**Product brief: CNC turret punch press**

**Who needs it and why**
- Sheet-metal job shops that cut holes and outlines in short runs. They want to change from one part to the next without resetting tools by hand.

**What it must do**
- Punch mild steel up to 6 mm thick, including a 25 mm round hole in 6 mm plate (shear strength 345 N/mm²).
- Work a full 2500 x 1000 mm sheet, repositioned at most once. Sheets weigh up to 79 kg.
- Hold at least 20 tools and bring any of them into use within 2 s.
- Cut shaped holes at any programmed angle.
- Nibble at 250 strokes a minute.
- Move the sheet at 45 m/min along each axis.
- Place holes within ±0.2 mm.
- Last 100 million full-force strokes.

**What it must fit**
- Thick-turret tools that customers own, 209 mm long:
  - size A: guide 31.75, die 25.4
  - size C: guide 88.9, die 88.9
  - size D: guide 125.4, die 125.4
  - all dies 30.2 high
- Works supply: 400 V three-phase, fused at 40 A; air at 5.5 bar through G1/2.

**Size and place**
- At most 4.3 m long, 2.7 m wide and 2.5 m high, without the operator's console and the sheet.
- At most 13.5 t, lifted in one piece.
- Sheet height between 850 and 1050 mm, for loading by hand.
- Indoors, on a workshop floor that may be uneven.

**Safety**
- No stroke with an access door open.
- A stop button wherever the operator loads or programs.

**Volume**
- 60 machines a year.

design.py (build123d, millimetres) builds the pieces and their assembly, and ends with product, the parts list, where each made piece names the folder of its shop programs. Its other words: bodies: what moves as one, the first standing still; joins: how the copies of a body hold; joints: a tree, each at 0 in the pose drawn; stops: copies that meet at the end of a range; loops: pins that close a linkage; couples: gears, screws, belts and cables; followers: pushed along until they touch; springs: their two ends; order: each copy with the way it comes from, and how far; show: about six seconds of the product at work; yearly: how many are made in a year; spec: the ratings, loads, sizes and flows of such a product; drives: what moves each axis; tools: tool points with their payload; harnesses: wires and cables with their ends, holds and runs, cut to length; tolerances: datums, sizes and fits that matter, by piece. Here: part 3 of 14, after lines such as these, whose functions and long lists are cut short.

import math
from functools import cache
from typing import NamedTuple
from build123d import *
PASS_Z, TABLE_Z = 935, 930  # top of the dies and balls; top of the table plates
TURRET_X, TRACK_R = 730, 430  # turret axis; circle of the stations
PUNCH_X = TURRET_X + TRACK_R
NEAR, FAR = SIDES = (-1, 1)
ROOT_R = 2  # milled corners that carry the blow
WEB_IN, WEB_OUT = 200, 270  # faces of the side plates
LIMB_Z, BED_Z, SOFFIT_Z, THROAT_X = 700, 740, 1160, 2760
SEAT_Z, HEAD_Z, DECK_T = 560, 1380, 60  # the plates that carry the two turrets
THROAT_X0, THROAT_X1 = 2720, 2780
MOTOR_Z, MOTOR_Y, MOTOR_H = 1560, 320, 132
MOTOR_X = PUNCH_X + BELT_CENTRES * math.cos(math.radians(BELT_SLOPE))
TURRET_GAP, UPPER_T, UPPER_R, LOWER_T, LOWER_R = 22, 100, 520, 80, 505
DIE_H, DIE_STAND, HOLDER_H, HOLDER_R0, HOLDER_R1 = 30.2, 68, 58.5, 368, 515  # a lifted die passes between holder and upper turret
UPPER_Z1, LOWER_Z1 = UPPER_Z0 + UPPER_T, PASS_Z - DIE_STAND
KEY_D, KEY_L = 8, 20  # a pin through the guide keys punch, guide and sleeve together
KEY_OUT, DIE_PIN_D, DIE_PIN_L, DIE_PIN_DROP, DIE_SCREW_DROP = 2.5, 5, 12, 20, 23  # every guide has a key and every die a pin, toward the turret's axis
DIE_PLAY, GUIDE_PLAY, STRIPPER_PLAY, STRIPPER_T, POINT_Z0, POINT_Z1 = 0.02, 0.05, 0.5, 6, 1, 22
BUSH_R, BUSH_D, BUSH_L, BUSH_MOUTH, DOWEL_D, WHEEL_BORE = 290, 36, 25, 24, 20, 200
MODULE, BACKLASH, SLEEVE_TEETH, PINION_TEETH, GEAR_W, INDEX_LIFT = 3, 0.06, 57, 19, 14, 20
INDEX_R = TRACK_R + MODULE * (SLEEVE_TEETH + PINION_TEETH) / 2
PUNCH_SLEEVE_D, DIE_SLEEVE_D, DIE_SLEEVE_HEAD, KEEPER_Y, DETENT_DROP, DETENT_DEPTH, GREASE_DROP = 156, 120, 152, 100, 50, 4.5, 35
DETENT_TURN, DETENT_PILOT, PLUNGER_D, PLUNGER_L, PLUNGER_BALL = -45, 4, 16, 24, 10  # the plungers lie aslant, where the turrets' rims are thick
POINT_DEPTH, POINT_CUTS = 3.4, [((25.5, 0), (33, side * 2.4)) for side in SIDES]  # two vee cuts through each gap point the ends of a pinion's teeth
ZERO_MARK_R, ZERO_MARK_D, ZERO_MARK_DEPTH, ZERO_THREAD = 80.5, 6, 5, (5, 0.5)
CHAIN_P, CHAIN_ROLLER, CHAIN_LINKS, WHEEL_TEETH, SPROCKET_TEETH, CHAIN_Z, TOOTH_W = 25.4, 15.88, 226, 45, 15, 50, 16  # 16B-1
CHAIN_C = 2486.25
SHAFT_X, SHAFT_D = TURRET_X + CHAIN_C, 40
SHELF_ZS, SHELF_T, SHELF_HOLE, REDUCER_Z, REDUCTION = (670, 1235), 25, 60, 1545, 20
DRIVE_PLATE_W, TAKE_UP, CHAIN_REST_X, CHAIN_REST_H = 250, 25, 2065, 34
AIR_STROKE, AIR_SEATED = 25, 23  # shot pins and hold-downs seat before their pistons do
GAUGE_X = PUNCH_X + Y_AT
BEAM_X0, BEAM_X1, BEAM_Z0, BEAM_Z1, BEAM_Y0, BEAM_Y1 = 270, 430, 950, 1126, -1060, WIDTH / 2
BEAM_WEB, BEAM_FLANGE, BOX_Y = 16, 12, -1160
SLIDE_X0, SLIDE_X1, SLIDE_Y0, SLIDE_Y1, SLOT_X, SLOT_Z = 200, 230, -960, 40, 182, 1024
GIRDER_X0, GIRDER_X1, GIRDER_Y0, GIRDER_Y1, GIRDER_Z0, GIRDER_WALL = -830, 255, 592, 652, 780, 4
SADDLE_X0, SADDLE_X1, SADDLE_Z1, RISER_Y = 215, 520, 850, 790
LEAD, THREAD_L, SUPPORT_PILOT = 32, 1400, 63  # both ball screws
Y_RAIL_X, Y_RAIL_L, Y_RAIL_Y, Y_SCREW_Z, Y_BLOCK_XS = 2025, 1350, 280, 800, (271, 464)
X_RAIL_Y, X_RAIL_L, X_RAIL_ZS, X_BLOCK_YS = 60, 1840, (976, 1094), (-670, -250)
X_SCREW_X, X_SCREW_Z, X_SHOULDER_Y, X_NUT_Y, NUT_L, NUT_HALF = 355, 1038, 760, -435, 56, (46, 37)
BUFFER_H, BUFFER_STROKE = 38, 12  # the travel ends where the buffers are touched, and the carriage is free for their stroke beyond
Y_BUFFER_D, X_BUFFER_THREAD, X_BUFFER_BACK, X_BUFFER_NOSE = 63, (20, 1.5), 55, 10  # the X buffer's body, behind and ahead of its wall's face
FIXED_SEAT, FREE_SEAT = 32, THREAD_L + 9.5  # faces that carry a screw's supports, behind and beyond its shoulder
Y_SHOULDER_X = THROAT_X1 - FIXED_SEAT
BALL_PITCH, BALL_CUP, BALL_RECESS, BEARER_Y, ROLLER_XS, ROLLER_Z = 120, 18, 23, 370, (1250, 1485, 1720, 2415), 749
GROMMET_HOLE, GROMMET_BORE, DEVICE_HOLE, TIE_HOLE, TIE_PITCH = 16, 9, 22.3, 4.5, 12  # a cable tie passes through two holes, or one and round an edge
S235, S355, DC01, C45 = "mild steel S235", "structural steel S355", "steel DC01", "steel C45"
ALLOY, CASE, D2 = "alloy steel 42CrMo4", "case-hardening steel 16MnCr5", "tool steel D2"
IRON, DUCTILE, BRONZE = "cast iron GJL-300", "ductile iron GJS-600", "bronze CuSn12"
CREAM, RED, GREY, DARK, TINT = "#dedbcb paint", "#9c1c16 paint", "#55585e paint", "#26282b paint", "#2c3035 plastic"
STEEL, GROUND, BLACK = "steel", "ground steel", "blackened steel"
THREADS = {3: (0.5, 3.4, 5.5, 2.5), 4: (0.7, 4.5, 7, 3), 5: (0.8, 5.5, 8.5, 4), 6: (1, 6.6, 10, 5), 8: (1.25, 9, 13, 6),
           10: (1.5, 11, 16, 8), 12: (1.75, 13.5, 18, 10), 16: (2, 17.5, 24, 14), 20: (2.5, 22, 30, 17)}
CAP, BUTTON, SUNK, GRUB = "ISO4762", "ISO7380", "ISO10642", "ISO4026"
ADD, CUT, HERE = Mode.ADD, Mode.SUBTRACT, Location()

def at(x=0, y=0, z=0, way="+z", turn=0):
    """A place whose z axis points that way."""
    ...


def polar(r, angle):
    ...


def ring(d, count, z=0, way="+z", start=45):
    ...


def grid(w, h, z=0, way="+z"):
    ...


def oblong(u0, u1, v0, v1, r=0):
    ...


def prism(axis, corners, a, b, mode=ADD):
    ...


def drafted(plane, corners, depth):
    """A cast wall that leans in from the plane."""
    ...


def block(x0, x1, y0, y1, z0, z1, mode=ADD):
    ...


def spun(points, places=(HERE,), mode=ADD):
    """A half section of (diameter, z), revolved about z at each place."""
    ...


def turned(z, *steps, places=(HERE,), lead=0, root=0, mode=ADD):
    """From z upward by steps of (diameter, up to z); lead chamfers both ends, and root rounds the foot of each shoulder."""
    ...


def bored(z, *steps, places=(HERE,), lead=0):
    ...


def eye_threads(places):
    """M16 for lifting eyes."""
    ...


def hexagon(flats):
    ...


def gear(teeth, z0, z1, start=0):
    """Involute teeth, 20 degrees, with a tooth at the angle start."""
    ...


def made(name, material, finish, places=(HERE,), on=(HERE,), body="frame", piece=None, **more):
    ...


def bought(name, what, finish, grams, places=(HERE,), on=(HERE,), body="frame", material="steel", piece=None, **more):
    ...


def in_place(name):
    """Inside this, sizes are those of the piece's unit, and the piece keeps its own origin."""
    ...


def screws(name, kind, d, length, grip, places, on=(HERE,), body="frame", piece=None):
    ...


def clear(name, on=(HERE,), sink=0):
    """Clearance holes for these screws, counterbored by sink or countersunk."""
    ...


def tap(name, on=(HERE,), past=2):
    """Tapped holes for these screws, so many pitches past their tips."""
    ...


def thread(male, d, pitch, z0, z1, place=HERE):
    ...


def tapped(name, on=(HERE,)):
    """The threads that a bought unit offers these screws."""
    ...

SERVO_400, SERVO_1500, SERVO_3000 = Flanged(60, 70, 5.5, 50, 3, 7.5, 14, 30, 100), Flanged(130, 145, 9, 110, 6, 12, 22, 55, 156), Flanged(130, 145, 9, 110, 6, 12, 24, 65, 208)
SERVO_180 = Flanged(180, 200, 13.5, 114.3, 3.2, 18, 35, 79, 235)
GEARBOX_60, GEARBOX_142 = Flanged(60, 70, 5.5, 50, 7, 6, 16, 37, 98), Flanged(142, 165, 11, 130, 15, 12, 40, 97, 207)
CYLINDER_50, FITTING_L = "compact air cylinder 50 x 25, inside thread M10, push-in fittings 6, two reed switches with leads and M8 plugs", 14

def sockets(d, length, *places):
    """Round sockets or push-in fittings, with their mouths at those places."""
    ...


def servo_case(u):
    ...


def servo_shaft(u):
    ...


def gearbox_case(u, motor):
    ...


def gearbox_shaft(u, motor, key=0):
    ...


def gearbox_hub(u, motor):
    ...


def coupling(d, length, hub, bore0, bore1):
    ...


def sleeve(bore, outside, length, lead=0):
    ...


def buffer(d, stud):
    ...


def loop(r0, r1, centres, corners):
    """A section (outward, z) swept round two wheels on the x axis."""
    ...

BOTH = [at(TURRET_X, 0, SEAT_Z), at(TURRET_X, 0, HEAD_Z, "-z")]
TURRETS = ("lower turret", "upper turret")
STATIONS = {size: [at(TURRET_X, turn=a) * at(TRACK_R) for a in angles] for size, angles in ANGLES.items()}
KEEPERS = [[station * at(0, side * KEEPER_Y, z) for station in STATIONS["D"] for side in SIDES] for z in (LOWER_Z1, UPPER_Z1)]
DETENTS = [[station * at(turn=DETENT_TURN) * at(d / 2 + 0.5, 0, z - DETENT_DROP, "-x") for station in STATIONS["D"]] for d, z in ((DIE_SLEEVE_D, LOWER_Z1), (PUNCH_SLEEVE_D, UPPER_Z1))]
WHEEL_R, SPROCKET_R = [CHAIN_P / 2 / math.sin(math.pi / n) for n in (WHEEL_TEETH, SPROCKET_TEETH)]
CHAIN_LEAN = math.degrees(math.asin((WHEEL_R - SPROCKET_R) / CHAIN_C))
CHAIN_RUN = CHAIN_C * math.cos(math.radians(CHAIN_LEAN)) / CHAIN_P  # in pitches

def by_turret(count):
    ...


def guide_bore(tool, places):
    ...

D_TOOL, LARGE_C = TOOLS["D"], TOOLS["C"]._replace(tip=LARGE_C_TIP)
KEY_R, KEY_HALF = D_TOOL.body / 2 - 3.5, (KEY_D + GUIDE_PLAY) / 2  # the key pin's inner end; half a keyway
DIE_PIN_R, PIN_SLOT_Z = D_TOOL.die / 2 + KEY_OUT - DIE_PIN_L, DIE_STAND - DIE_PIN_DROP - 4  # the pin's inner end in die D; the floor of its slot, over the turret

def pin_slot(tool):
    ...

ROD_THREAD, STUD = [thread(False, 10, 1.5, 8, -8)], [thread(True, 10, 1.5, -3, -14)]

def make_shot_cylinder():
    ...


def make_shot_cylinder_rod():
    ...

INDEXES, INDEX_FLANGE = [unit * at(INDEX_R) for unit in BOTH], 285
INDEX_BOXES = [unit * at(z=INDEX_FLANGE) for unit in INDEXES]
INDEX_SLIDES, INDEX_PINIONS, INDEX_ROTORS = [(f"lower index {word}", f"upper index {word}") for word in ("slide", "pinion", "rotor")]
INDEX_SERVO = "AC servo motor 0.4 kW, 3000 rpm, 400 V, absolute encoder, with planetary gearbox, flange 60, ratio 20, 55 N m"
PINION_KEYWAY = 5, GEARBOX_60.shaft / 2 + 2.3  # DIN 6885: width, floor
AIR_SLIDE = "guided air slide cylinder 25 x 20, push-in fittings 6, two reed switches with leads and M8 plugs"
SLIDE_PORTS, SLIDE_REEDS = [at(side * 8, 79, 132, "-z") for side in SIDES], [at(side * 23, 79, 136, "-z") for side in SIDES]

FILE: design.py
screws("Index bracket screw", CAP, 5, 14, 6, [at(x, 46, z, "-y") for x, z in ((-20, 190), (20, 250))], INDEXES, INDEX_SLIDES, piece="Cap screw M5x14")
screws("Index gearbox screw", CAP, 5, 14, 6, ring(70, 4, -6, "-z"), INDEX_BOXES, INDEX_SLIDES, piece="Cap screw M5x14")
screws("Pinion set screw", GRUB, 5, 8, 0, [at(16, 0, 17, "+x")], INDEX_BOXES, INDEX_PINIONS)
made("Die sleeve", ALLOY, GROUND, [at(z=LOWER_Z1)], STATIONS["D"], ("die sleeve", "lower turret"))
made("Punch sleeve", ALLOY, GROUND, [at(z=UPPER_Z1)], STATIONS["D"], ("punch sleeve", "upper turret"))
# While the pinions are out, the plungers draw each sleeve to zero from 3 degrees off, with 5 N m and more against 1.7 of friction. The pointed teeth find their gaps from 0.7 degrees off.
# Once in mesh, a sensor on each bracket must see the sleeve's zero mark before the press may strike.
ZERO_SENSOR = at(TRACK_R + ZERO_MARK_R - INDEX_R)
ZERO_GAP, ZERO_L, INDEX_BRACKET_TOP = 1, 30, INDEX_FLANGE + 10
ZERO_TIE = at(-33, 40, 185, "+y")  # for the tie on the sensor's lead
ZERO_REACH = {"Lower zero sensor": LOWER_Z1 - SEAT_Z - ZERO_GAP - INDEX_BRACKET_TOP, "Upper zero sensor": HEAD_Z - UPPER_Z1 - GEAR_W - ZERO_GAP - INDEX_BRACKET_TOP}  # from nut to face
for (name, reach), unit, body in zip(ZERO_REACH.items(), INDEXES, INDEX_SLIDES):
    bought(name, "inductive sensor M5 with lock nut, flush, 1.5 mm, PNP 24 V", "stainless steel", 4, [ZERO_SENSOR * at(z=INDEX_BRACKET_TOP)], [unit], body,
           threads=[thread(True, *ZERO_THREAD, 0, reach - 25)])
PLUNGER, DETENT_BALLS = f"ball plunger M{PLUNGER_D} x {PLUNGER_L}, slot, steel, heavy, 90 to 160 N", ("lower detent", "upper detent")
bought("Ball plunger body", PLUNGER, BLACK, 22, on=DETENTS[0] + DETENTS[1], body=by_turret(2), threads=[thread(True, PLUNGER_D, THREADS[PLUNGER_D][0], -PLUNGER_L, 0)])
bought("Ball plunger ball", PLUNGER, GROUND, 4, on=DETENTS[0] + DETENTS[1], body=[body for pair in zip(DETENT_BALLS, TURRETS) for body in pair], material="hardened steel")
made("Sleeve keeper", BRONZE, "bronze", on=KEEPERS[0] + KEEPERS[1], body=by_turret(4))
made("Index post", S235, BLACK, [at(0, 114)], INDEXES)
made("Index bracket", "aluminium 6061-T6", "aluminium", [at(z=INDEX_FLANGE)], INDEXES, INDEX_SLIDES)
made("Index pinion", ALLOY, STEEL, [at(z=23)], INDEX_BOXES, INDEX_PINIONS)
bought("Air slide body", AIR_SLIDE, "aluminium", 750, on=INDEXES, material="aluminium", threads=tapped("Air slide screw"))
bought("Air slide table", AIR_SLIDE, "aluminium", 350, on=INDEXES, body=INDEX_SLIDES, material="aluminium", threads=tapped("Index bracket screw"))
bought("Index gearbox shaft", INDEX_SERVO, STEEL, 110, on=INDEX_BOXES, body=INDEX_PINIONS)
bought("Index motor case", INDEX_SERVO, "black paint", 2560, [at(z=-GEARBOX_60.length, turn=180)], INDEX_BOXES, INDEX_SLIDES)
bought("Index motor shaft", INDEX_SERVO, STEEL, 110, [at(z=-GEARBOX_60.length)], INDEX_BOXES, INDEX_ROTORS)


def detent(d):
    cone = [(0, -DETENT_DEPTH - 1), (DETENT_PILOT, -DETENT_DEPTH - 1), (DETENT_PILOT, DETENT_PILOT / 2 - DETENT_DEPTH), (2 * DETENT_DEPTH + 2, 1), (0, 1)]
    spun(cone, [at(turn=DETENT_TURN) * at(d / 2, 0, -DETENT_DROP, "+x")], CUT)


def zero_mark(z, way):
    """Drilled into the gear's face toward the pinion."""
    spun([(0, -ZERO_MARK_DEPTH), (ZERO_MARK_D, 0.3 * ZERO_MARK_D - ZERO_MARK_DEPTH), (ZERO_MARK_D, 0), (0, 0)], [at(ZERO_MARK_R, 0, z, way)], CUT)


def journal(d):
    """The steps of a sleeve's journal, with its grease groove."""
    return (d - GUIDE_PLAY, -GREASE_DROP - 2), (d - 2, 2 - GREASE_DROP), (d - GUIDE_PLAY, -3)


def make_die_sleeve():
    with BuildPart() as p:
        gear(SLEEVE_TEETH, 0, GEAR_W, 180 / SLEEVE_TEETH)
        turned(1 - LOWER_T, *journal(DIE_SLEEVE_D), (DIE_SLEEVE_D - 1, 1), (DIE_SLEEVE_HEAD, HOLDER_H), lead=1)
        bored(1 - LOWER_T, (96, DIE_STAND - DIE_H), (D_TOOL.die + DIE_PLAY, HOLDER_H), lead=1)  # thick-turret die D
        prism("z", pin_slot(D_TOOL), PIN_SLOT_Z, HOLDER_H, CUT)
        bored(0, (8, DIE_SLEEVE_HEAD), places=[at(z=DIE_STAND - DIE_SCREW_DROP, way="+x")])
        detent(DIE_SLEEVE_D)
        zero_mark(0, "-z")
    return p.part


def make_punch_sleeve():
    with BuildPart() as p:
        gear(SLEEVE_TEETH, 0, GEAR_W, 180 / SLEEVE_TEETH)
        turned(-UPPER_T, *journal(PUNCH_SLEEVE_D), (PUNCH_SLEEVE_D - 1, 2), lead=1)
        guide_bore(D_TOOL, [at(z=-UPPER_Z1)])
        block(-KEY_R - KEY_L - 0.5, 0, -KEY_HALF, KEY_HALF, -UPPER_T, 0, CUT)  # keyway
        detent(PUNCH_SLEEVE_D)
        zero_mark(GEAR_W, "+z")
    return p.part


def make_ball_plunger_body():
    with BuildPart() as p:
        turned(-PLUNGER_L, (PLUNGER_D, 0), lead=1)
        spun([(0, -10), (PLUNGER_BALL + 0.1, -10), (PLUNGER_BALL + 0.1, -0.6), (PLUNGER_BALL - 0.5, 0), (0, 0)], mode=CUT)
        block(-1, 1, -PLUNGER_D, PLUNGER_D, -PLUNGER_L, 2.5 - PLUNGER_L, CUT)
    return p.part


def make_ball_plunger_ball():
    with BuildPart() as p, Locations((0, 0, -2.1)):
        Sphere(PLUNGER_BALL / 2)
    return p.part


def zero_sensor(name):
    reach = ZERO_REACH[name]
    with BuildPart() as p:
        turned(reach - ZERO_L, (4, reach - 25), (ZERO_THREAD[0], reach), lead=0.4)
        prism("z", hexagon(7), 0, 2.5)  # its nut
    return p.part


def make_sleeve_keeper():
    with BuildPart() as p:
        turned(0, (20, GEAR_W + 0.1), (44, 19))
        bored(0, (9, 19))
    return p.part


def make_index_post():
    with BuildPart() as p, in_place("Index post"):
        block(-30, 30, 94, 134, 0, 280)
        tap("Index post screw")
        clear("Air slide screw")
    return p.part


def make_air_slide_body():
    with BuildPart() as p:
        block(-30, 30, 64.1, 94, 140, 280)
        block(-8.05, 8.05, 64, 72, 180 - INDEX_LIFT, 260, CUT)
        block(-15.05, 15.05, 71.95, 84.05, 180 - INDEX_LIFT, 260, CUT)
        sockets(12, 8, *SLIDE_PORTS)
        sockets(6, 4, *SLIDE_REEDS)
        tap("Air slide screw")
    return p.part


def make_air_slide_table():
    with BuildPart() as p:
        block(-30, 30, 52, 64, 170, 270)
        block(-8, 8, 64, 72, 180, 260)
        block(-15, 15, 72, 84, 180, 260)
        tap("Index bracket screw")
    return p.part


def make_index_bracket():
    with BuildPart() as p:
        with in_place("Index bracket"):
            prism("x", [(-32, INDEX_FLANGE), (40, INDEX_FLANGE, 8.5), (40, 170), (52, 170), (52, INDEX_BRACKET_TOP), (-32, INDEX_BRACKET_TOP)], -38, 30)
            clear("Index bracket screw", sink=6)
            bored(0, (TIE_HOLE, 12), places=[ZERO_TIE])
        bored(0, (GEARBOX_60.spigot, 10))
        bored(0, (ZERO_THREAD[0], 10), places=[ZERO_SENSOR])
        tap("Index gearbox screw")
    return p.part


def tooth_pointer():
    """What the pointed mill takes from one gap."""
    (start, right), (_, left) = POINT_CUTS
    sections = []
    for rise in (0.05, POINT_DEPTH + 0.1):
        with BuildSketch(Plane.XY.offset(GEAR_W - POINT_DEPTH + rise)) as cut:
            Polygon(start, right, left, align=None)
            offset(amount=rise)
        sections.append(cut.sketch)
    return loft(sections, ruled=True)


def make_index_pinion():
    pointer = tooth_pointer()
    with BuildPart() as p:
        gear(PINION_TEETH, 0, GEAR_W, 180)
        with PolarLocations(0, PINION_TEETH):
            add(pointer, mode=CUT)
        turned(-12, (34, 1))
        bored(-12, (GEARBOX_60.shaft, GEAR_W), lead=0.5)
        block(-PINION_KEYWAY[0] / 2, PINION_KEYWAY[0] / 2, 0, PINION_KEYWAY[1], -12, GEAR_W, CUT)
        bored(0, (5, 20), places=[at(z=-6, way="+x")])
    return p.part


def make_index_gearbox_shaft():
    return gearbox_shaft(GEARBOX_60, SERVO_400, key=5)


def make_index_motor_case():
    with BuildPart() as p:
        add(servo_case(SERVO_400))
        with Locations((0, 0, GEARBOX_60.length)):
            add(gearbox_case(GEARBOX_60, SERVO_400))
        turned(-SERVO_400.flange - 5, (8.5, -SERVO_400.flange), (SERVO_400.hole, 0), places=ring(SERVO_400.circle, 4))  # its maker's screws
    return p.part


def make_index_motor_shaft():
    return servo_shaft(SERVO_400._replace(reach=SERVO_400.reach + 4))


# ---- Turret drive: servo, reducer and upright shaft behind the throat, and a chain along each limb
SHELVES, REDUCER = [at(SHAFT_X, 0, z) for z in SHELF_ZS], [at(SHAFT_X, 0, REDUCER_Z, "-z")]
TURRET_GEARBOX, SHAFT_BEARING = "planetary gearbox, flange 142, ratio 20, 540 N m, input clamp hub 35", "square flange bearing F208, bore 40, with clamp collar"
TURRET_SERVO = "AC servo motor 180 flange, 3 kW, 2000 rpm, rotor 0.009 kg m2, brake, absolute encoder"  # the turrets have five times that inertia at its shaft
SHAFT_Z0, SHAFT_Z1 = SEAT_Z + 35, REDUCER_Z - 125
SHAFT_SHOULDERS = SHELF_ZS[0] + 51.2 - SHAFT_Z0, SHELF_ZS[1] + 2 - SHAFT_Z0  # between its two bearings
screws("Shaft bearing screw", CAP, 12, 35, 16, grid(102, 102, 16), SHELVES, piece="Cap screw M12x35")
screws("Turret gearbox screw", CAP, 10, 35, 12, ring(165, 4, -12, "-z"), REDUCER, piece="Cap screw M10x35")
screws("Turret motor screw", CAP, 12, 35, SERVO_180.flange, ring(SERVO_180.circle, 4, -GEARBOX_142.length - SERVO_180.flange, "-z"), REDUCER, piece="Cap screw M12x35")
made("Chain wheel", C45, STEEL, [at(z=CHAIN_Z, turn=90 - CHAIN_LEAN)], BOTH, TURRETS)
made("Drive shaft", C45, STEEL, [at(SHAFT_X, 0, SHAFT_Z0)], body="drive shaft")
bought("Drive sprocket", "sprocket 16B-1, 15 teeth, with clamp locking assembly 40 x 65, 920 N m", STEEL, 2200,  # each turret is phased by turning its sprocket on the shaft
       [at(CHAIN_C, 0, CHAIN_Z, turn=90 - CHAIN_LEAN - (math.ceil(CHAIN_RUN) - CHAIN_RUN) * 360 / SPROCKET_TEETH)], BOTH, "drive shaft")
bought("Turret chain", f"roller chain 16B-1, simplex, {CHAIN_LINKS} pitches, pre-stretched, of a matched pair", "grey steel", 15500, [at(z=CHAIN_Z)], BOTH)
bought("Shaft bearing housing", SHAFT_BEARING, "green paint", 1620, on=SHELVES, material="cast iron")
bought("Shaft bearing inner ring", SHAFT_BEARING, "bright steel", 279, on=SHELVES, body="drive shaft")
bought("Turret coupling", "double disc-pack coupling 1100 N m, 123 x 140, bore 40, shrink-disc clamp hubs", BLACK, 7400, [at(SHAFT_X, 0, SHAFT_Z1 - 50)], body="drive shaft")
bought("Turret gearbox case", TURRET_GEARBOX, "grey paint", 16000, on=REDUCER, threads=tapped("Turret motor screw"))
bought("Turret gearbox shaft", TURRET_GEARBOX, STEEL, 1800, on=REDUCER, body="drive shaft")
bought("Turret gearbox hub", TURRET_GEARBOX, STEEL, 1200, on=REDUCER, body="turret rotor")
bought("Turret motor case", TURRET_SERVO, "black paint", 17550, [at(z=-GEARBOX_142.length)], REDUCER)
bought("Turret motor shaft", TURRET_SERVO, STEEL, 1650, [at(z=-GEARBOX_142.length)], REDUCER, "turret rotor")


def chain_gap():
    """Half a gap for 16B chain, from the roller's centre: the flank's end, its foot on the seat, and the root."""
    seat = 0.505 * CHAIN_ROLLER + 0.1
    (u, v), flank = polar(seat, 120), polar(16, 30)
    return (u + flank[0], v + flank[1]), (u, v), (-seat, 0)


def chain_teeth(count, radius):
    """A toothed plate, with a gap on +x."""
    (x, y), (u, v), root = chain_gap()
    turned(-TOOTH_W / 2, (2 * radius + 12, TOOTH_W / 2), lead=2.5)
    with BuildSketch(mode=Mode.PRIVATE) as gap:
        with BuildLine():
            ThreePointArc((u, v), root, (u, -v))
            Polyline((u, -v), (x, -y), (x, y), (u, v))
        make_face()
    cutter = extrude(gap.sketch, TOOTH_W, both=True, mode=Mode.PRIVATE)
    with PolarLocations(radius, count):
        add(cutter, mode=CUT)


def make_chain_wheel():
    with BuildPart() as p:
        chain_teeth(WHEEL_TEETH, WHEEL_R)
        bored(-TOOTH_W / 2, (WHEEL_BORE, TOOTH_W / 2), lead=1)
        with in_place("Chain wheel"):
            clear("Chain wheel screw")
    return p.part


def make_drive_sprocket():
    with BuildPart() as p:
        chain_teeth(SPROCKET_TEETH, SPROCKET_R)
        turned(0, (92, 32))
        bored(-TOOTH_W, (SHAFT_D, 32))
        turned(0, (10, 6), places=ring(52.5, 14, -TOOTH_W / 2, "-z"))  # the locking assembly's screws
    return p.part


def chain_pin(k):
    """Where the chain's pin k lies, counted clockwise from where it leaves the wheel."""
    wrap = SPROCKET_TEETH * (0.5 - CHAIN_LEAN / 180)
    if k < CHAIN_RUN:
        return Vector(polar(WHEEL_R, 90 - CHAIN_LEAN)) + Vector(polar(k * CHAIN_P, -CHAIN_LEAN))
    if k < CHAIN_RUN + wrap:
        return Vector(CHAIN_C, 0) + Vector(polar(SPROCKET_R, 90 - CHAIN_LEAN - (k - CHAIN_RUN) * 360 / SPROCKET_TEETH))
    if k < 2 * CHAIN_RUN + wrap:
        return Vector(CHAIN_C, 0) + Vector(polar(SPROCKET_R, CHAIN_LEAN - 90)) - Vector(polar((k - CHAIN_RUN - wrap) * CHAIN_P, CHAIN_LEAN))
    return Vector(polar(WHEEL_R, CHAIN_LEAN - 90 - (k - 2 * CHAIN_RUN - wrap) * 360 / WHEEL_TEETH))


def make_turret_chain():
    with BuildPart() as p:
        for side in SIDES:  # the link plates as two bands
            loop(WHEEL_R, SPROCKET_R, CHAIN_C, oblong(-10.5, 10.5, side * 8.51, side * 15.9))
        with Locations(*[chain_pin(k) for k in range(CHAIN_LINKS)]):
            Cylinder(CHAIN_ROLLER / 2, 20)
    return p.part


def make_drive_shaft():
    with BuildPart() as p:
        turned(0, (SHAFT_D, SHAFT_SHOULDERS[0]), (45, SHAFT_SHOULDERS[1]), (SHAFT_D, SHAFT_Z1 - SHAFT_Z0), lead=1.5)
    return p.part


def make_shaft_bearing_housing():
    with BuildPart() as p:
        prism("z", oblong(-65, 65, -65, 65, 14), 0, 16)
        turned(0, (100, 36))
        bored(0, (53, 10.4), (66.1, 31.6), (53, 36))
        clear("Shaft bearing screw")
    return p.part


def make_shaft_bearing_inner_ring():
    with BuildPart() as p:
        turned(2, (51.8, 10.5), (66, 31.5), (51.8, 51.2))
        bored(2, (SHAFT_D, 51.2), lead=1)
    return p.part


def make_turret_coupling():
    return coupling(123, 140, 50, SHAFT_D, GEARBOX_142.shaft)


def make_turret_gearbox_case():
    with BuildPart() as p:
        add(gearbox_case(GEARBOX_142, SERVO_180))
        tap("Turret motor screw")
    return p.part


def make_turret_gearbox_shaft():
    return gearbox_shaft(GEARBOX_142, SERVO_180)


def make_turret_gearbox_hub():
    return gearbox_hub(GEARBOX_142, SERVO_180)


def make_turret_motor_case():
    return servo_case(SERVO_180)


def make_turret_motor_shaft():
    return servo_shaft(SERVO_180)


# ---- Take-up. The turret drive stands on a welded bracket that slides on the far side plate; jack screws push it, and the main motor.
DRIVE_PLATE_Y, STRAP_T = WEB_IN - SHELF_T, 10
STRAPS = [at(SHAFT_X, WEB_OUT, z, "+y") for z in (720, 1470)]
JACKS = [*[at(SHAFT_X - DRIVE_PLATE_W / 2, WEB_IN, z, "-y") for z in (690, 1330)], at(MOTOR_X - 128, MOTOR_Y - 159, MOTOR_Z - MOTOR_H)]  # under each screw's tip
# Each strand lies on a rest of its own, which straddles a rib and is pushed outward to tension it.
CHAIN_RESTS = [at(CHAIN_REST_X, 0, z - TOOTH_W - CHAIN_REST_H, turn=turn) for z in (SEAT_Z + CHAIN_Z, HEAD_Z - CHAIN_Z) for turn in (0, 180)]
REST_HALF, REST_GROOVE, REST_Y0, REST_Y1, REST_SKIRT, REST_SCREW_Y, REST_TRAVEL, SHOE_Y0, SHOE_R = 30, 15.3, 8, 136, 8, 62, 38, 78, 150
REST_PORT = at(20, SHOE_Y0, CHAIN_REST_H + 2 * TOOTH_W - 4, "-y")
SHOE_Y1 = (WHEEL_R - 10.5 - SHOE_R) / math.cos(math.radians(CHAIN_LEAN)) + SHOE_R - (CHAIN_REST_X - TURRET_X) * math.tan(math.radians(CHAIN_LEAN))  # its crown touches the links
REST_SLOT = oblong(-6.75, 6.75, REST_SCREW_Y - REST_TRAVEL - 7, REST_SCREW_Y + 7, 6.5)
screws("Drive plate screw", CAP, 16, 100, STRAP_T + WEB_OUT - WEB_IN, [at(side * 75, 0, STRAP_T) for side in SIDES], STRAPS, piece="Cap screw M16x100")
screws("Jack screw", CAP, 12, 60, 30, [at(-60, 0, SHELF_T / 2, "-x")], JACKS)
bought("Chain rest screw", "hex flange bolt M12 x 55, class 8.8, zinc plated, DIN 6921", "zinc steel", 68, [at(0, REST_SCREW_Y, CHAIN_REST_H)], CHAIN_RESTS,
       threads=[thread(True, 12, 1.75, -25, -55)])
made("Drive plate", S355, GREY, [at(SHAFT_X, WEB_IN, SHELF_ZS[0])])
made("Bearing shelf", S355, GREY, on=SHELVES)
made("Reducer shelf", S355, GREY, [at(SHAFT_X, 0, REDUCER_Z)])
made("Slot strap", S235, BLACK, on=STRAPS)
made("Jack lug", S235, GREY, on=JACKS)
made("Chain rest", "PA6", "green plastic", on=CHAIN_RESTS)


def make_drive_plate():
    with BuildPart() as p, in_place("Drive plate"):
        block(SHAFT_X - DRIVE_PLATE_W / 2, SHAFT_X + DRIVE_PLATE_W / 2, DRIVE_PLATE_Y, WEB_IN, SHELF_ZS[0] - SHELF_T - 20, REDUCER_Z + 20)
        tap("Drive plate screw", STRAPS, past=3)
    return p.part


def shelf(bore):
    prism("z", [(-100, -90, 20), (100, -90, 20), (100, DRIVE_PLATE_Y), (-100, DRIVE_PLATE_Y)], -SHELF_T, 0)
    bored(-SHELF_T, (bore, 0))


def make_bearing_shelf():
    with BuildPart() as p:
        shelf(SHELF_HOLE)
        tap("Shaft bearing screw", past=4)  # UCF 208 frame
    return p.part


def make_reducer_shelf():
    with BuildPart() as p:
        shelf(GEARBOX_142.spigot)
        tap("Turret gearbox screw", [at(way="-z")], past=5)
    return p.part


def make_slot_strap():
    with BuildPart() as p:
        block(-110, 110, -20, 20, 0, STRAP_T)
        clear("Drive plate screw")
    return p.part


def make_jack_lug():
    with BuildPart() as p:
        block(-30, -10, -25, 25, 0, 30)
        tap("Jack screw")
    return p.part


def make_chain_rest():
    top = CHAIN_REST_H + 2 * TOOTH_W + 2
    with BuildPart() as p:
        turned(CHAIN_REST_H, (2 * SHOE_R, top), places=[at(0, SHOE_Y1 - SHOE_R)])
        block(-REST_HALF, REST_HALF, SHOE_Y0, REST_Y1, CHAIN_REST_H, top, Mode.INTERSECT)
        block(-REST_HALF, REST_HALF, REST_Y0, REST_Y1, -REST_SKIRT, CHAIN_REST_H)
        block(-REST_GROOVE, REST_GROOVE, REST_Y0, REST_Y1, -REST_SKIRT, 0, CUT)
        prism("z", REST_SLOT, 0, CHAIN_REST_H, CUT)
        bored(SHOE_Y0 - REST_Y1, (4, 0), places=[REST_PORT])  # an oil tube is pushed in here
    return p.part


def make_chain_rest_screw():
    with BuildPart() as p:
        turned(-55, (12, 0), (26, 2.5), lead=0.7)
        prism("z", hexagon(16), 0, 11.5)
    return p.part


# ---- Hold-downs for repositioning, one each side of the ram; y points away from the frame
HOLD_X, HOLD_Y, HOLD_Z, HOLD_W = PUNCH_X + 55, WEB_OUT + 60, PASS_Z + 65, 60
HOLDS, HOLD_BODIES = [at(HOLD_X, side * HOLD_Y, HOLD_Z, turn=90 - 90 * side) for side in SIDES], ("near hold-down", "far hold-down")
screws("Hold-down bracket screw", CAP, 12, 35, 12, [at(0, -48, z, "+y") for z in (420, 490)], HOLDS, piece="Cap screw M12x35")
screws("Hold-down cylinder screw", CAP, 6, 75, 63, grid(46.5, 46.5, 7, "-z"), HOLDS, piece="Cylinder screw")
HOLD_OUTLINE = [(-60, 70), (34, 70), (34, 95, 10), (-35, 200, 60), (-35, 520), (-60, 520)]
made("Hold-down bracket", S235, GREY, on=HOLDS)
made("Hold-down pad", C45, BLACK, [at(z=-8, way="-z")], HOLDS, HOLD_BODIES, threads=STUD)
HOLD_ANVILS = [at(HOLD_X, side * HOLD_Y, TABLE_Z) for side in SIDES]
made("Hold-down anvil", C45, BLACK, HOLD_ANVILS)
bought("Hold-down cylinder", CYLINDER_50, "aluminium", 593, [at(way="-z")], HOLDS, material="aluminium")
bought("Hold-down rod", CYLINDER_50, "stainless steel", 94, [at(way="-z")], HOLDS, HOLD_BODIES, threads=ROD_THREAD)

def make_hold_down_bracket():
    with BuildPart() as p:
        prism("x", HOLD_OUTLINE, -HOLD_W / 2, HOLD_W / 2)
        clear("Hold-down bracket screw", sink=13)
        tap("Hold-down cylinder screw")
    return p.part


def make_hold_down_pad():
    with BuildPart() as p:
        turned(-14, (10, -3), (7.8, 0), (40, HOLD_Z - 8 - AIR_SEATED - PASS_Z), lead=1)
    return p.part


def make_hold_down_anvil():
    """Pressed into the table, with its top at the pass line; the sheet's edge rides up its cone."""
    spigot, top = BALL_CUP + 0.06, PASS_Z - TABLE_Z
    with BuildPart() as p:
        spun([(0, -16), (spigot - 2, -16), (spigot, -15), (spigot, 0), (56, 0), (56, 1), (40, top), (0, top)])
    return p.part


def make_hold_down_cylinder():
    return make_shot_cylinder()


def make_hold_down_rod():
    return make_shot_cylinder_rod()


# ======== Carriage: saddle on the Y rails, beam, X slide, clamps and side tables
CARRIAGE = [at(GAUGE_X)]
AXIS_UNITS = Y_UNIT, X_UNIT = [at(Y_SHOULDER_X, 0, Y_SCREW_Z, "-x", 90), at(GAUGE_X + X_SCREW_X, X_SHOULDER_Y, X_SCREW_Z, "-y")]  # at each screw's shoulder
AXIS_BASES, AXIS_SCREWS, AXIS_SLIDES = ("frame", "carriage"), ("y screw", "x screw"), ("carriage", "slide")
NUTS = Y_NUT, X_NUT = [at(GAUGE_X + SADDLE_X1, 0, Y_SCREW_Z, "-x", 90), at(GAUGE_X + X_SCREW_X, X_NUT_Y, X_SCREW_Z, "-y")]
Y_MOTOR_SEAT, X_MOTOR_SEAT = 113 + SERVO_3000.reach, 113 + SERVO_1500.reach  # behind the shoulder
Y_RAILS = [at(Y_RAIL_X, side * Y_RAIL_Y, BED_Z) for side in SIDES]
Y_BLOCKS = [at(GAUGE_X + x, side * Y_RAIL_Y, BED_Z) for side in SIDES for x in Y_BLOCK_XS]
X_RAILS = [at(GAUGE_X + BEAM_X0, X_RAIL_Y, z, "-x", 90) for z in X_RAIL_ZS]
X_BLOCKS = [at(GAUGE_X + BEAM_X0, y, z, "-x", 90) for z in X_RAIL_ZS for y in X_BLOCK_YS]


def from_gauge(places):
    return [at(-GAUGE_X) * place for place in places]


# ---- Rails and ball screws
Y_GUIDE, X_GUIDE = f"profile rail and carriage 35, flanged, {Y_RAIL_L} long, 49.5 kN", f"profile rail and carriage 25, standard, {X_RAIL_L} long, 26.5 kN"
BALL_SCREW = f"ball screw and nut 32 x {LEAD}, thread {THREAD_L} long, 23.7 kN"
FIXED_SUPPORT, FREE_SUPPORT = "screw support bearing FK25 with lock nut, pilot 63", "screw support bearing FF25, pilot 63"
Y_SERVO, X_SERVO = [f"AC servo motor 130 flange, {kw} kW, 2000 rpm, absolute encoder" for kw in (3, 1.5)]
screws("Y rail screw", CAP, 8, 35, 17, [at(80 * k, 0, 17) for k in range(-8, 9)], Y_RAILS, piece="Cap screw M8x35")
screws("X rail screw", CAP, 6, 25, 13, [at(60 * k, 0, 13) for k in range(-15, 16)], X_RAILS, "carriage")
screws("Y block screw", CAP, 10, 60, 46, grid(62, 82, 48 + 46), Y_BLOCKS, "carriage")
screws("X block screw", CAP, 6, 30, 23, grid(35, 35, 40 + 23), X_BLOCKS, "slide")
screws("Ball nut screw", CAP, 8, 35, 15, [at(*polar(37, a), -15, "-z") for a in (30, 150, 210, 330)], NUTS, AXIS_SLIDES, piece="Cap screw M8x35")
screws("Fixed support screw", CAP, 8, 35, 18, ring(80, 4, -FIXED_SEAT - 18, "-z"), AXIS_UNITS, AXIS_BASES, piece="Cap screw M8x35")
screws("Free support screw", CAP, 8, 25, 6, ring(80, 4, FREE_SEAT - 6, "-z"), AXIS_UNITS, AXIS_BASES, piece="Cap screw M8x25")
screws("Y motor screw", CAP, 8, 25, 12, ring(145, 4, -Y_MOTOR_SEAT - 12, "-z"), [Y_UNIT], piece="Cap screw M8x25")
screws("X motor screw", CAP, 8, 25, 12, ring(145, 4, -X_MOTOR_SEAT - 12, "-z"), [X_UNIT], "carriage", piece="Cap screw M8x25")
screws("Motor bell screw", CAP, 10, 40, 18, grid(168, 90, -FIXED_SEAT - 18, "-z"), [Y_UNIT], piece="Cap screw M10x40")
BRACKET_FOOT_L, BRACKET_FOOT_T = 100, 18  # the foot lies under the saddle's way, and takes the blow on the buffers
screws("Screw bracket screw", CAP, 16, 40, BRACKET_FOOT_T, [at(Y_SHOULDER_X - FREE_SEAT + x, side * 62, BED_Z + BRACKET_FOOT_T) for x in (35, 80) for side in SIDES], piece="Cap screw M16x40")
bought("Y rail", Y_GUIDE, GROUND, 8500, on=Y_RAILS)
bought("Y block", Y_GUIDE, GROUND, 1560, on=Y_BLOCKS, body="carriage", threads=tapped("Y block screw"))
bought("X rail", X_GUIDE, GROUND, 7060, on=X_RAILS, body="carriage")
bought("X block", X_GUIDE, GROUND, 510, on=X_BLOCKS, body="slide", threads=tapped("X block screw"))
bought("Ball screw", BALL_SCREW, "bright steel", 8500, on=AXIS_UNITS, body=AXIS_SCREWS, threads=[thread(True, 25, 1.5, -55, -73)])
bought("Ball nut", BALL_SCREW, "grey steel", 1214, on=NUTS, body=AXIS_SLIDES)
bought("Fixed support housing", FIXED_SUPPORT, BLACK, 960, on=AXIS_UNITS, body=AXIS_BASES)
bought("Fixed support inner", FIXED_SUPPORT, GROUND, 220, on=AXIS_UNITS, body=AXIS_SCREWS, threads=[thread(False, 25, 1.5, -59, -69)])
bought("Free support housing", FREE_SUPPORT, BLACK, 400, [at(z=FREE_SEAT)], AXIS_UNITS, AXIS_BASES)
bought("Free support bearing", FREE_SUPPORT, GROUND, 134, [at(z=THREAD_L)], AXIS_UNITS, AXIS_SCREWS)
bought("Y coupling", "bellows coupling 150 N m, 81 x 95, bores 20 and 24, clamp hubs", "aluminium", 950, [at(z=-74, way="-z")], [Y_UNIT], "y screw", "aluminium")
bought("X coupling", "bellows coupling 60 N m, 66 x 83, bores 20 and 22, clamp hubs", "aluminium", 550, [at(z=-74, way="-z")], [X_UNIT], "x screw", "aluminium")
bought("Y motor case", Y_SERVO, "black paint", 10300, [at(z=-Y_MOTOR_SEAT, turn=180)], [Y_UNIT])
bought("Y motor shaft", Y_SERVO, STEEL, 680, [at(z=-Y_MOTOR_SEAT)], [Y_UNIT], "y screw")
bought("X motor case", X_SERVO, "black paint", 6250, [at(z=-X_MOTOR_SEAT, turn=-90)], [X_UNIT], "carriage")
bought("X motor shaft", X_SERVO, STEEL, 450, [at(z=-X_MOTOR_SEAT)], [X_UNIT], "x screw")
Y_BUFFERS = [at(x, side * 100, 810, way) for x, way in ((Y_SHOULDER_X - FREE_SEAT, "+x"), (THROAT_X0, "-x")) for side in SIDES]
# The X buffers meet the nut housing's arm below the lines that run along it.
X_BUFFERS = [at(BEAM_X0 + BEAM_WEB + 15, y, X_SCREW_Z - 10, way) for y, way in ((X_SHOULDER_Y - FREE_SEAT, "+y"), (X_SHOULDER_Y + FIXED_SEAT - 25, "-y"))]
# At each end two buffers stop the carriage, and one the slide, from full speed with the heaviest sheet.
bought("Y buffer", f"polyurethane rubber buffer {Y_BUFFER_D} x {BUFFER_H}, 90 Shore A, stud M10, 155 J in {BUFFER_STROKE} mm", "black rubber", 185, Y_BUFFERS, material="rubber PU", threads=[thread(True, 10, 1.5, 0, -15)])
bought("X buffer", f"self-contained shock absorber M20 x 1.5 with cap and lock nut, stroke {BUFFER_STROKE}, 100 J in an emergency", BLACK, 150, X_BUFFERS, CARRIAGE, "carriage",
       threads=[thread(True, *X_BUFFER_THREAD, 0, -X_BUFFER_BACK)])


def rail_section(w, h, waist, play=0):
    half = [(w / 2 + play, -play), (w / 2 + play, 0.3 * h + play), (waist / 2 + play, 0.45 * h + play), (waist / 2 + play, 0.6 * h - play), (w / 2 + play, 0.75 * h - play), (w / 2 + play, h + play)]
    return half + [(-y, z) for y, z in half[::-1]]


def make_y_rail():
    with BuildPart() as p:
        prism("x", rail_section(34, 29, 25), -Y_RAIL_L / 2, Y_RAIL_L / 2)
        clear("Y rail screw", sink=12)
    return p.part


def make_x_rail():
    with BuildPart() as p:
        prism("x", rail_section(23, 22, 16.6), -X_RAIL_L / 2, X_RAIL_L / 2)
        clear("X rail screw", sink=9)
    return p.part


def make_y_block():
    with BuildPart() as p:
        block(-56, 56, -34, 34, 7.5, 46)
        block(-40, 40, -50, 50, 30, 48)
        prism("x", rail_section(34, 29, 25, 0.03), -57, 57, CUT)
        tap("Y block screw", past=3)
    return p.part


def make_x_block():
    with BuildPart() as p:
        block(-42, 42, -23, 23, 5.5, 38)
        block(-29, 29, -24, 24, 5.5, 40)
        prism("x", rail_section(23, 22, 16.6, 0.03), -43, 43, CUT)
        tap("X block screw")
    return p.part


def make_ball_screw():
    with BuildPart() as p:
        turned(-101, (20, -73), (25, 0), (32, THREAD_L), (25, THREAD_L + 20), lead=0.5)
    return p.part


def make_ball_nut():
    with BuildPart() as p:
        turned(-15, (92, 0), (58, NUT_L), lead=0.8)
        for side in SIDES:
            block(-50, 50, side * 34, side * 50, -15, 0, CUT)
        bored(-15, (32.1, NUT_L))
        clear("Ball nut screw")
    return p.part


def support_flange(z0, z1):
    turned(z0, (98, z1))
    with PolarLocations(0, 4):
        block(39.5, 50, -50, 50, z0, z1, CUT)


def make_fixed_support_housing():
    with BuildPart() as p:
        support_flange(-59, -FIXED_SEAT)
        turned(-FIXED_SEAT, (SUPPORT_PILOT, -2), lead=1)
        bored(-59, (39, -45.05), (45.1, -14.95), (34, -2))
        clear("Fixed support screw", sink=9)
    return p.part


def make_fixed_support_inner():
    with BuildPart() as p:  # inner rings, collars and lock nut
        turned(-69, (38, -59), (32, -45), (45, -15), (32, 0))
        bored(-69, (25, 0))
    return p.part


def make_free_support_housing():
    with BuildPart() as p:
        support_flange(-14, 0)
        turned(0, (SUPPORT_PILOT, 10))
        bored(-14, (52.05, 10))
        with in_place("Free support housing"):
            clear("Free support screw", sink=8)
    return p.part


def make_free_support_bearing():
    return sleeve(25, 52, 15)


def make_y_coupling():
    return coupling(81, 95, 27, 20, SERVO_3000.shaft)


def make_x_coupling():
    return coupling(66, 83, 27, 20, SERVO_1500.shaft)


def make_y_motor_case():
    return servo_case(SERVO_3000)


def make_y_motor_shaft():
    return servo_shaft(SERVO_3000)


def make_x_motor_case():
    return servo_case(SERVO_1500)


def make_x_motor_shaft():
    return servo_shaft(SERVO_1500)


def make_y_buffer():
    return buffer(Y_BUFFER_D, 10)


def make_x_buffer():
    """Its cap seats on the body at the end of the stroke."""
    with BuildPart() as p:
        turned(-X_BUFFER_BACK, (X_BUFFER_THREAD[0], X_BUFFER_NOSE), (6, X_BUFFER_NOSE + BUFFER_STROKE), (15, BUFFER_H), lead=0.5)
        prism("z", hexagon(24), 0, 6)  # its nut
    return p.part


made("Motor bell", IRON, GREY, [at(z=-FIXED_SEAT)], [Y_UNIT])
made("Screw bracket", S355, BLACK, [at(Y_SHOULDER_X - FREE_SEAT, 0, BED_Z)])
made("Saddle", DUCTILE, DARK, [at(BEAM_X0, 0, BED_Z + 48)], CARRIAGE, "carriage")
BELL_BORE, BELL_RECESS = 108, 10
BELL_WINDOW, BELL_SEAT = oblong(-35, 35, -134, -45, 10), oblong(-120, 120, Y_SCREW_Z - 95, Y_SCREW_Z + 95, 25)


def bell_casting(stock=0):
    """Parted at the flange's face."""
    with BuildPart() as p:
        drafted(Plane(at(z=stock, way="-z")), oblong(-102, 102, -74.5, 74.5, 10), 20 + stock)
        drafted(Plane(at(z=-20, way="-z")), oblong(-68.5, 68.5, -68.5, 68.5, 12), Y_MOTOR_SEAT - FIXED_SEAT - 20 + stock)
        fillet(p.faces().filter_by(Plane.XY).sort_by(Axis.Z)[1].inner_wires()[0].edges(), 4)
    return p.part


def make_motor_bell():
    with BuildPart() as p:
        add(bell_casting())
        prism("x", BELL_WINDOW, -70, 70, CUT)  # a key reaches the clamp screws of both the coupling's hubs here
        with in_place("Motor bell"):
            bored(-Y_MOTOR_SEAT, (SERVO_3000.spigot, BELL_RECESS - Y_MOTOR_SEAT), (BELL_BORE, -FIXED_SEAT), lead=0.5)  # servo 130 input
            clear("Motor bell screw", sink=3)
            tap("Y motor screw")
    return p.part


def make_screw_bracket():
    x, foot, top = Y_SHOULDER_X - FREE_SEAT, BED_Z + BRACKET_FOOT_T, BED_Z + 100
    with BuildPart() as p, in_place("Screw bracket"):
        prism("y", [(x - 20, BED_Z), (x + BRACKET_FOOT_L, BED_Z), (x + BRACKET_FOOT_L, foot), (x, foot, ROOT_R), (x, top), (x - 20, top)], -130, 130)
        bored(FREE_SEAT, (SUPPORT_PILOT, FREE_SEAT + 20), places=[Y_UNIT])
        bored(-20, (10, 0), places=Y_BUFFERS)
        tap("Free support screw", [Y_UNIT], past=5)
        clear("Screw bracket screw")
    return p.part


def saddle_casting(stock=0):
    """With stock on the block seats, the nut's face, and the tops and fronts of both ends."""
    z0 = BED_Z + 48
    half = [(556, z0 + 2, 5), (556, 868, 8), (GIRDER_Y0, 868, 8), (GIRDER_Y0, GIRDER_Z0, 3), (RISER_Y, GIRDER_Z0, 3), (RISER_Y, BEAM_Z0 + stock),
            (GIRDER_Y0, BEAM_Z0 + stock), (GIRDER_Y0, 905, 4), (500, 905, 10), (470, SADDLE_Z1, 20)]  # the neck passes between rail cover and table
    plan = [(SADDLE_X0, 335, 10), (BEAM_X0 + 2, 335, 10), (BEAM_X0 + 2, GIRDER_Y0), (BEAM_X0 - stock, GIRDER_Y0), (BEAM_X0 - stock, RISER_Y), (BEAM_X1, RISER_Y),
            (BEAM_X1, 335, 10), (SADDLE_X1 + stock, 335)]
    with BuildPart() as p, in_place("Saddle"):
        prism("x", half + [(-y, *rest) for y, *rest in half[::-1]], SADDLE_X0, SADDLE_X1 + stock)
        for side in SIDES:  # pads for the blocks
            block(SADDLE_X0, SADDLE_X1 + stock, side * 225, side * 335, z0 - stock, z0 + 2)
        prism("z", plan + [(x, -y, *rest) for x, y, *rest in plan[::-1]], BED_Z, BEAM_Z1, Mode.INTERSECT)
        prism("x", [(-55, z0 + 2), (-55, Y_SCREW_Z - 42, 15), (55, Y_SCREW_Z - 42, 15), (55, z0 + 2)], SADDLE_X1 - 80, SADDLE_X1 + stock)  # boss for the nut
        for side in SIDES:
            prism("z", oblong(SADDLE_X0 + 30, SADDLE_X1 - 30, side * 55, side * 215, 20), BED_Z, SADDLE_Z1, CUT)
            prism("z", oblong(BEAM_X0 + 30, BEAM_X1 - 30, side * 345, side * 455, 20), BED_Z, SADDLE_Z1, CUT)
            prism("z", oblong(BEAM_X0 + 40, BEAM_X1 - 25, side * (GIRDER_Y0 + 35), side * (RISER_Y - 25), 20), GIRDER_Z0, BEAM_Z0 - 40, CUT)
    return p.part


def make_saddle():
    with BuildPart() as p:
        add(saddle_casting())
        with in_place("Saddle"):
            bored(0, (58, NUT_L + 4), (40, SADDLE_X1 - SADDLE_X0), places=from_gauge([Y_NUT]))
            tap("Ball nut screw", from_gauge([Y_NUT]))
            clear("Y block screw", from_gauge(Y_BLOCKS), sink=20)
            tap("Beam screw")
            tap("Girder screw")
            tap("Distributor screw", from_gauge(DISTRIBUTORS))
            eye_threads([at(sum(Y_BLOCK_XS) / 2, side * Y_RAIL_Y, SADDLE_Z1) for side in SIDES])
    return p.part


# ---- Central lubrication: one distributor on the head for the press drive and the chains, one on the saddle for the Y axis, one behind the slide for the X axis
DISTRIBUTORS = [at(1560, -WEB_OUT, 1640, "-y"), at(GAUGE_X + sum(Y_BLOCK_XS) / 2, 0, SADDLE_Z1), at(GAUGE_X + SLIDE_X1, X_NUT_Y + 72, X_SCREW_Z - 3, "+x", 90)]
OIL_BODIES, OUTLET_XS, OIL_INLET, OIL_FITTING_L = (*AXIS_BASES, "slide"), range(-35, 36, 14), at(0, -25, 12, "-y"), 18
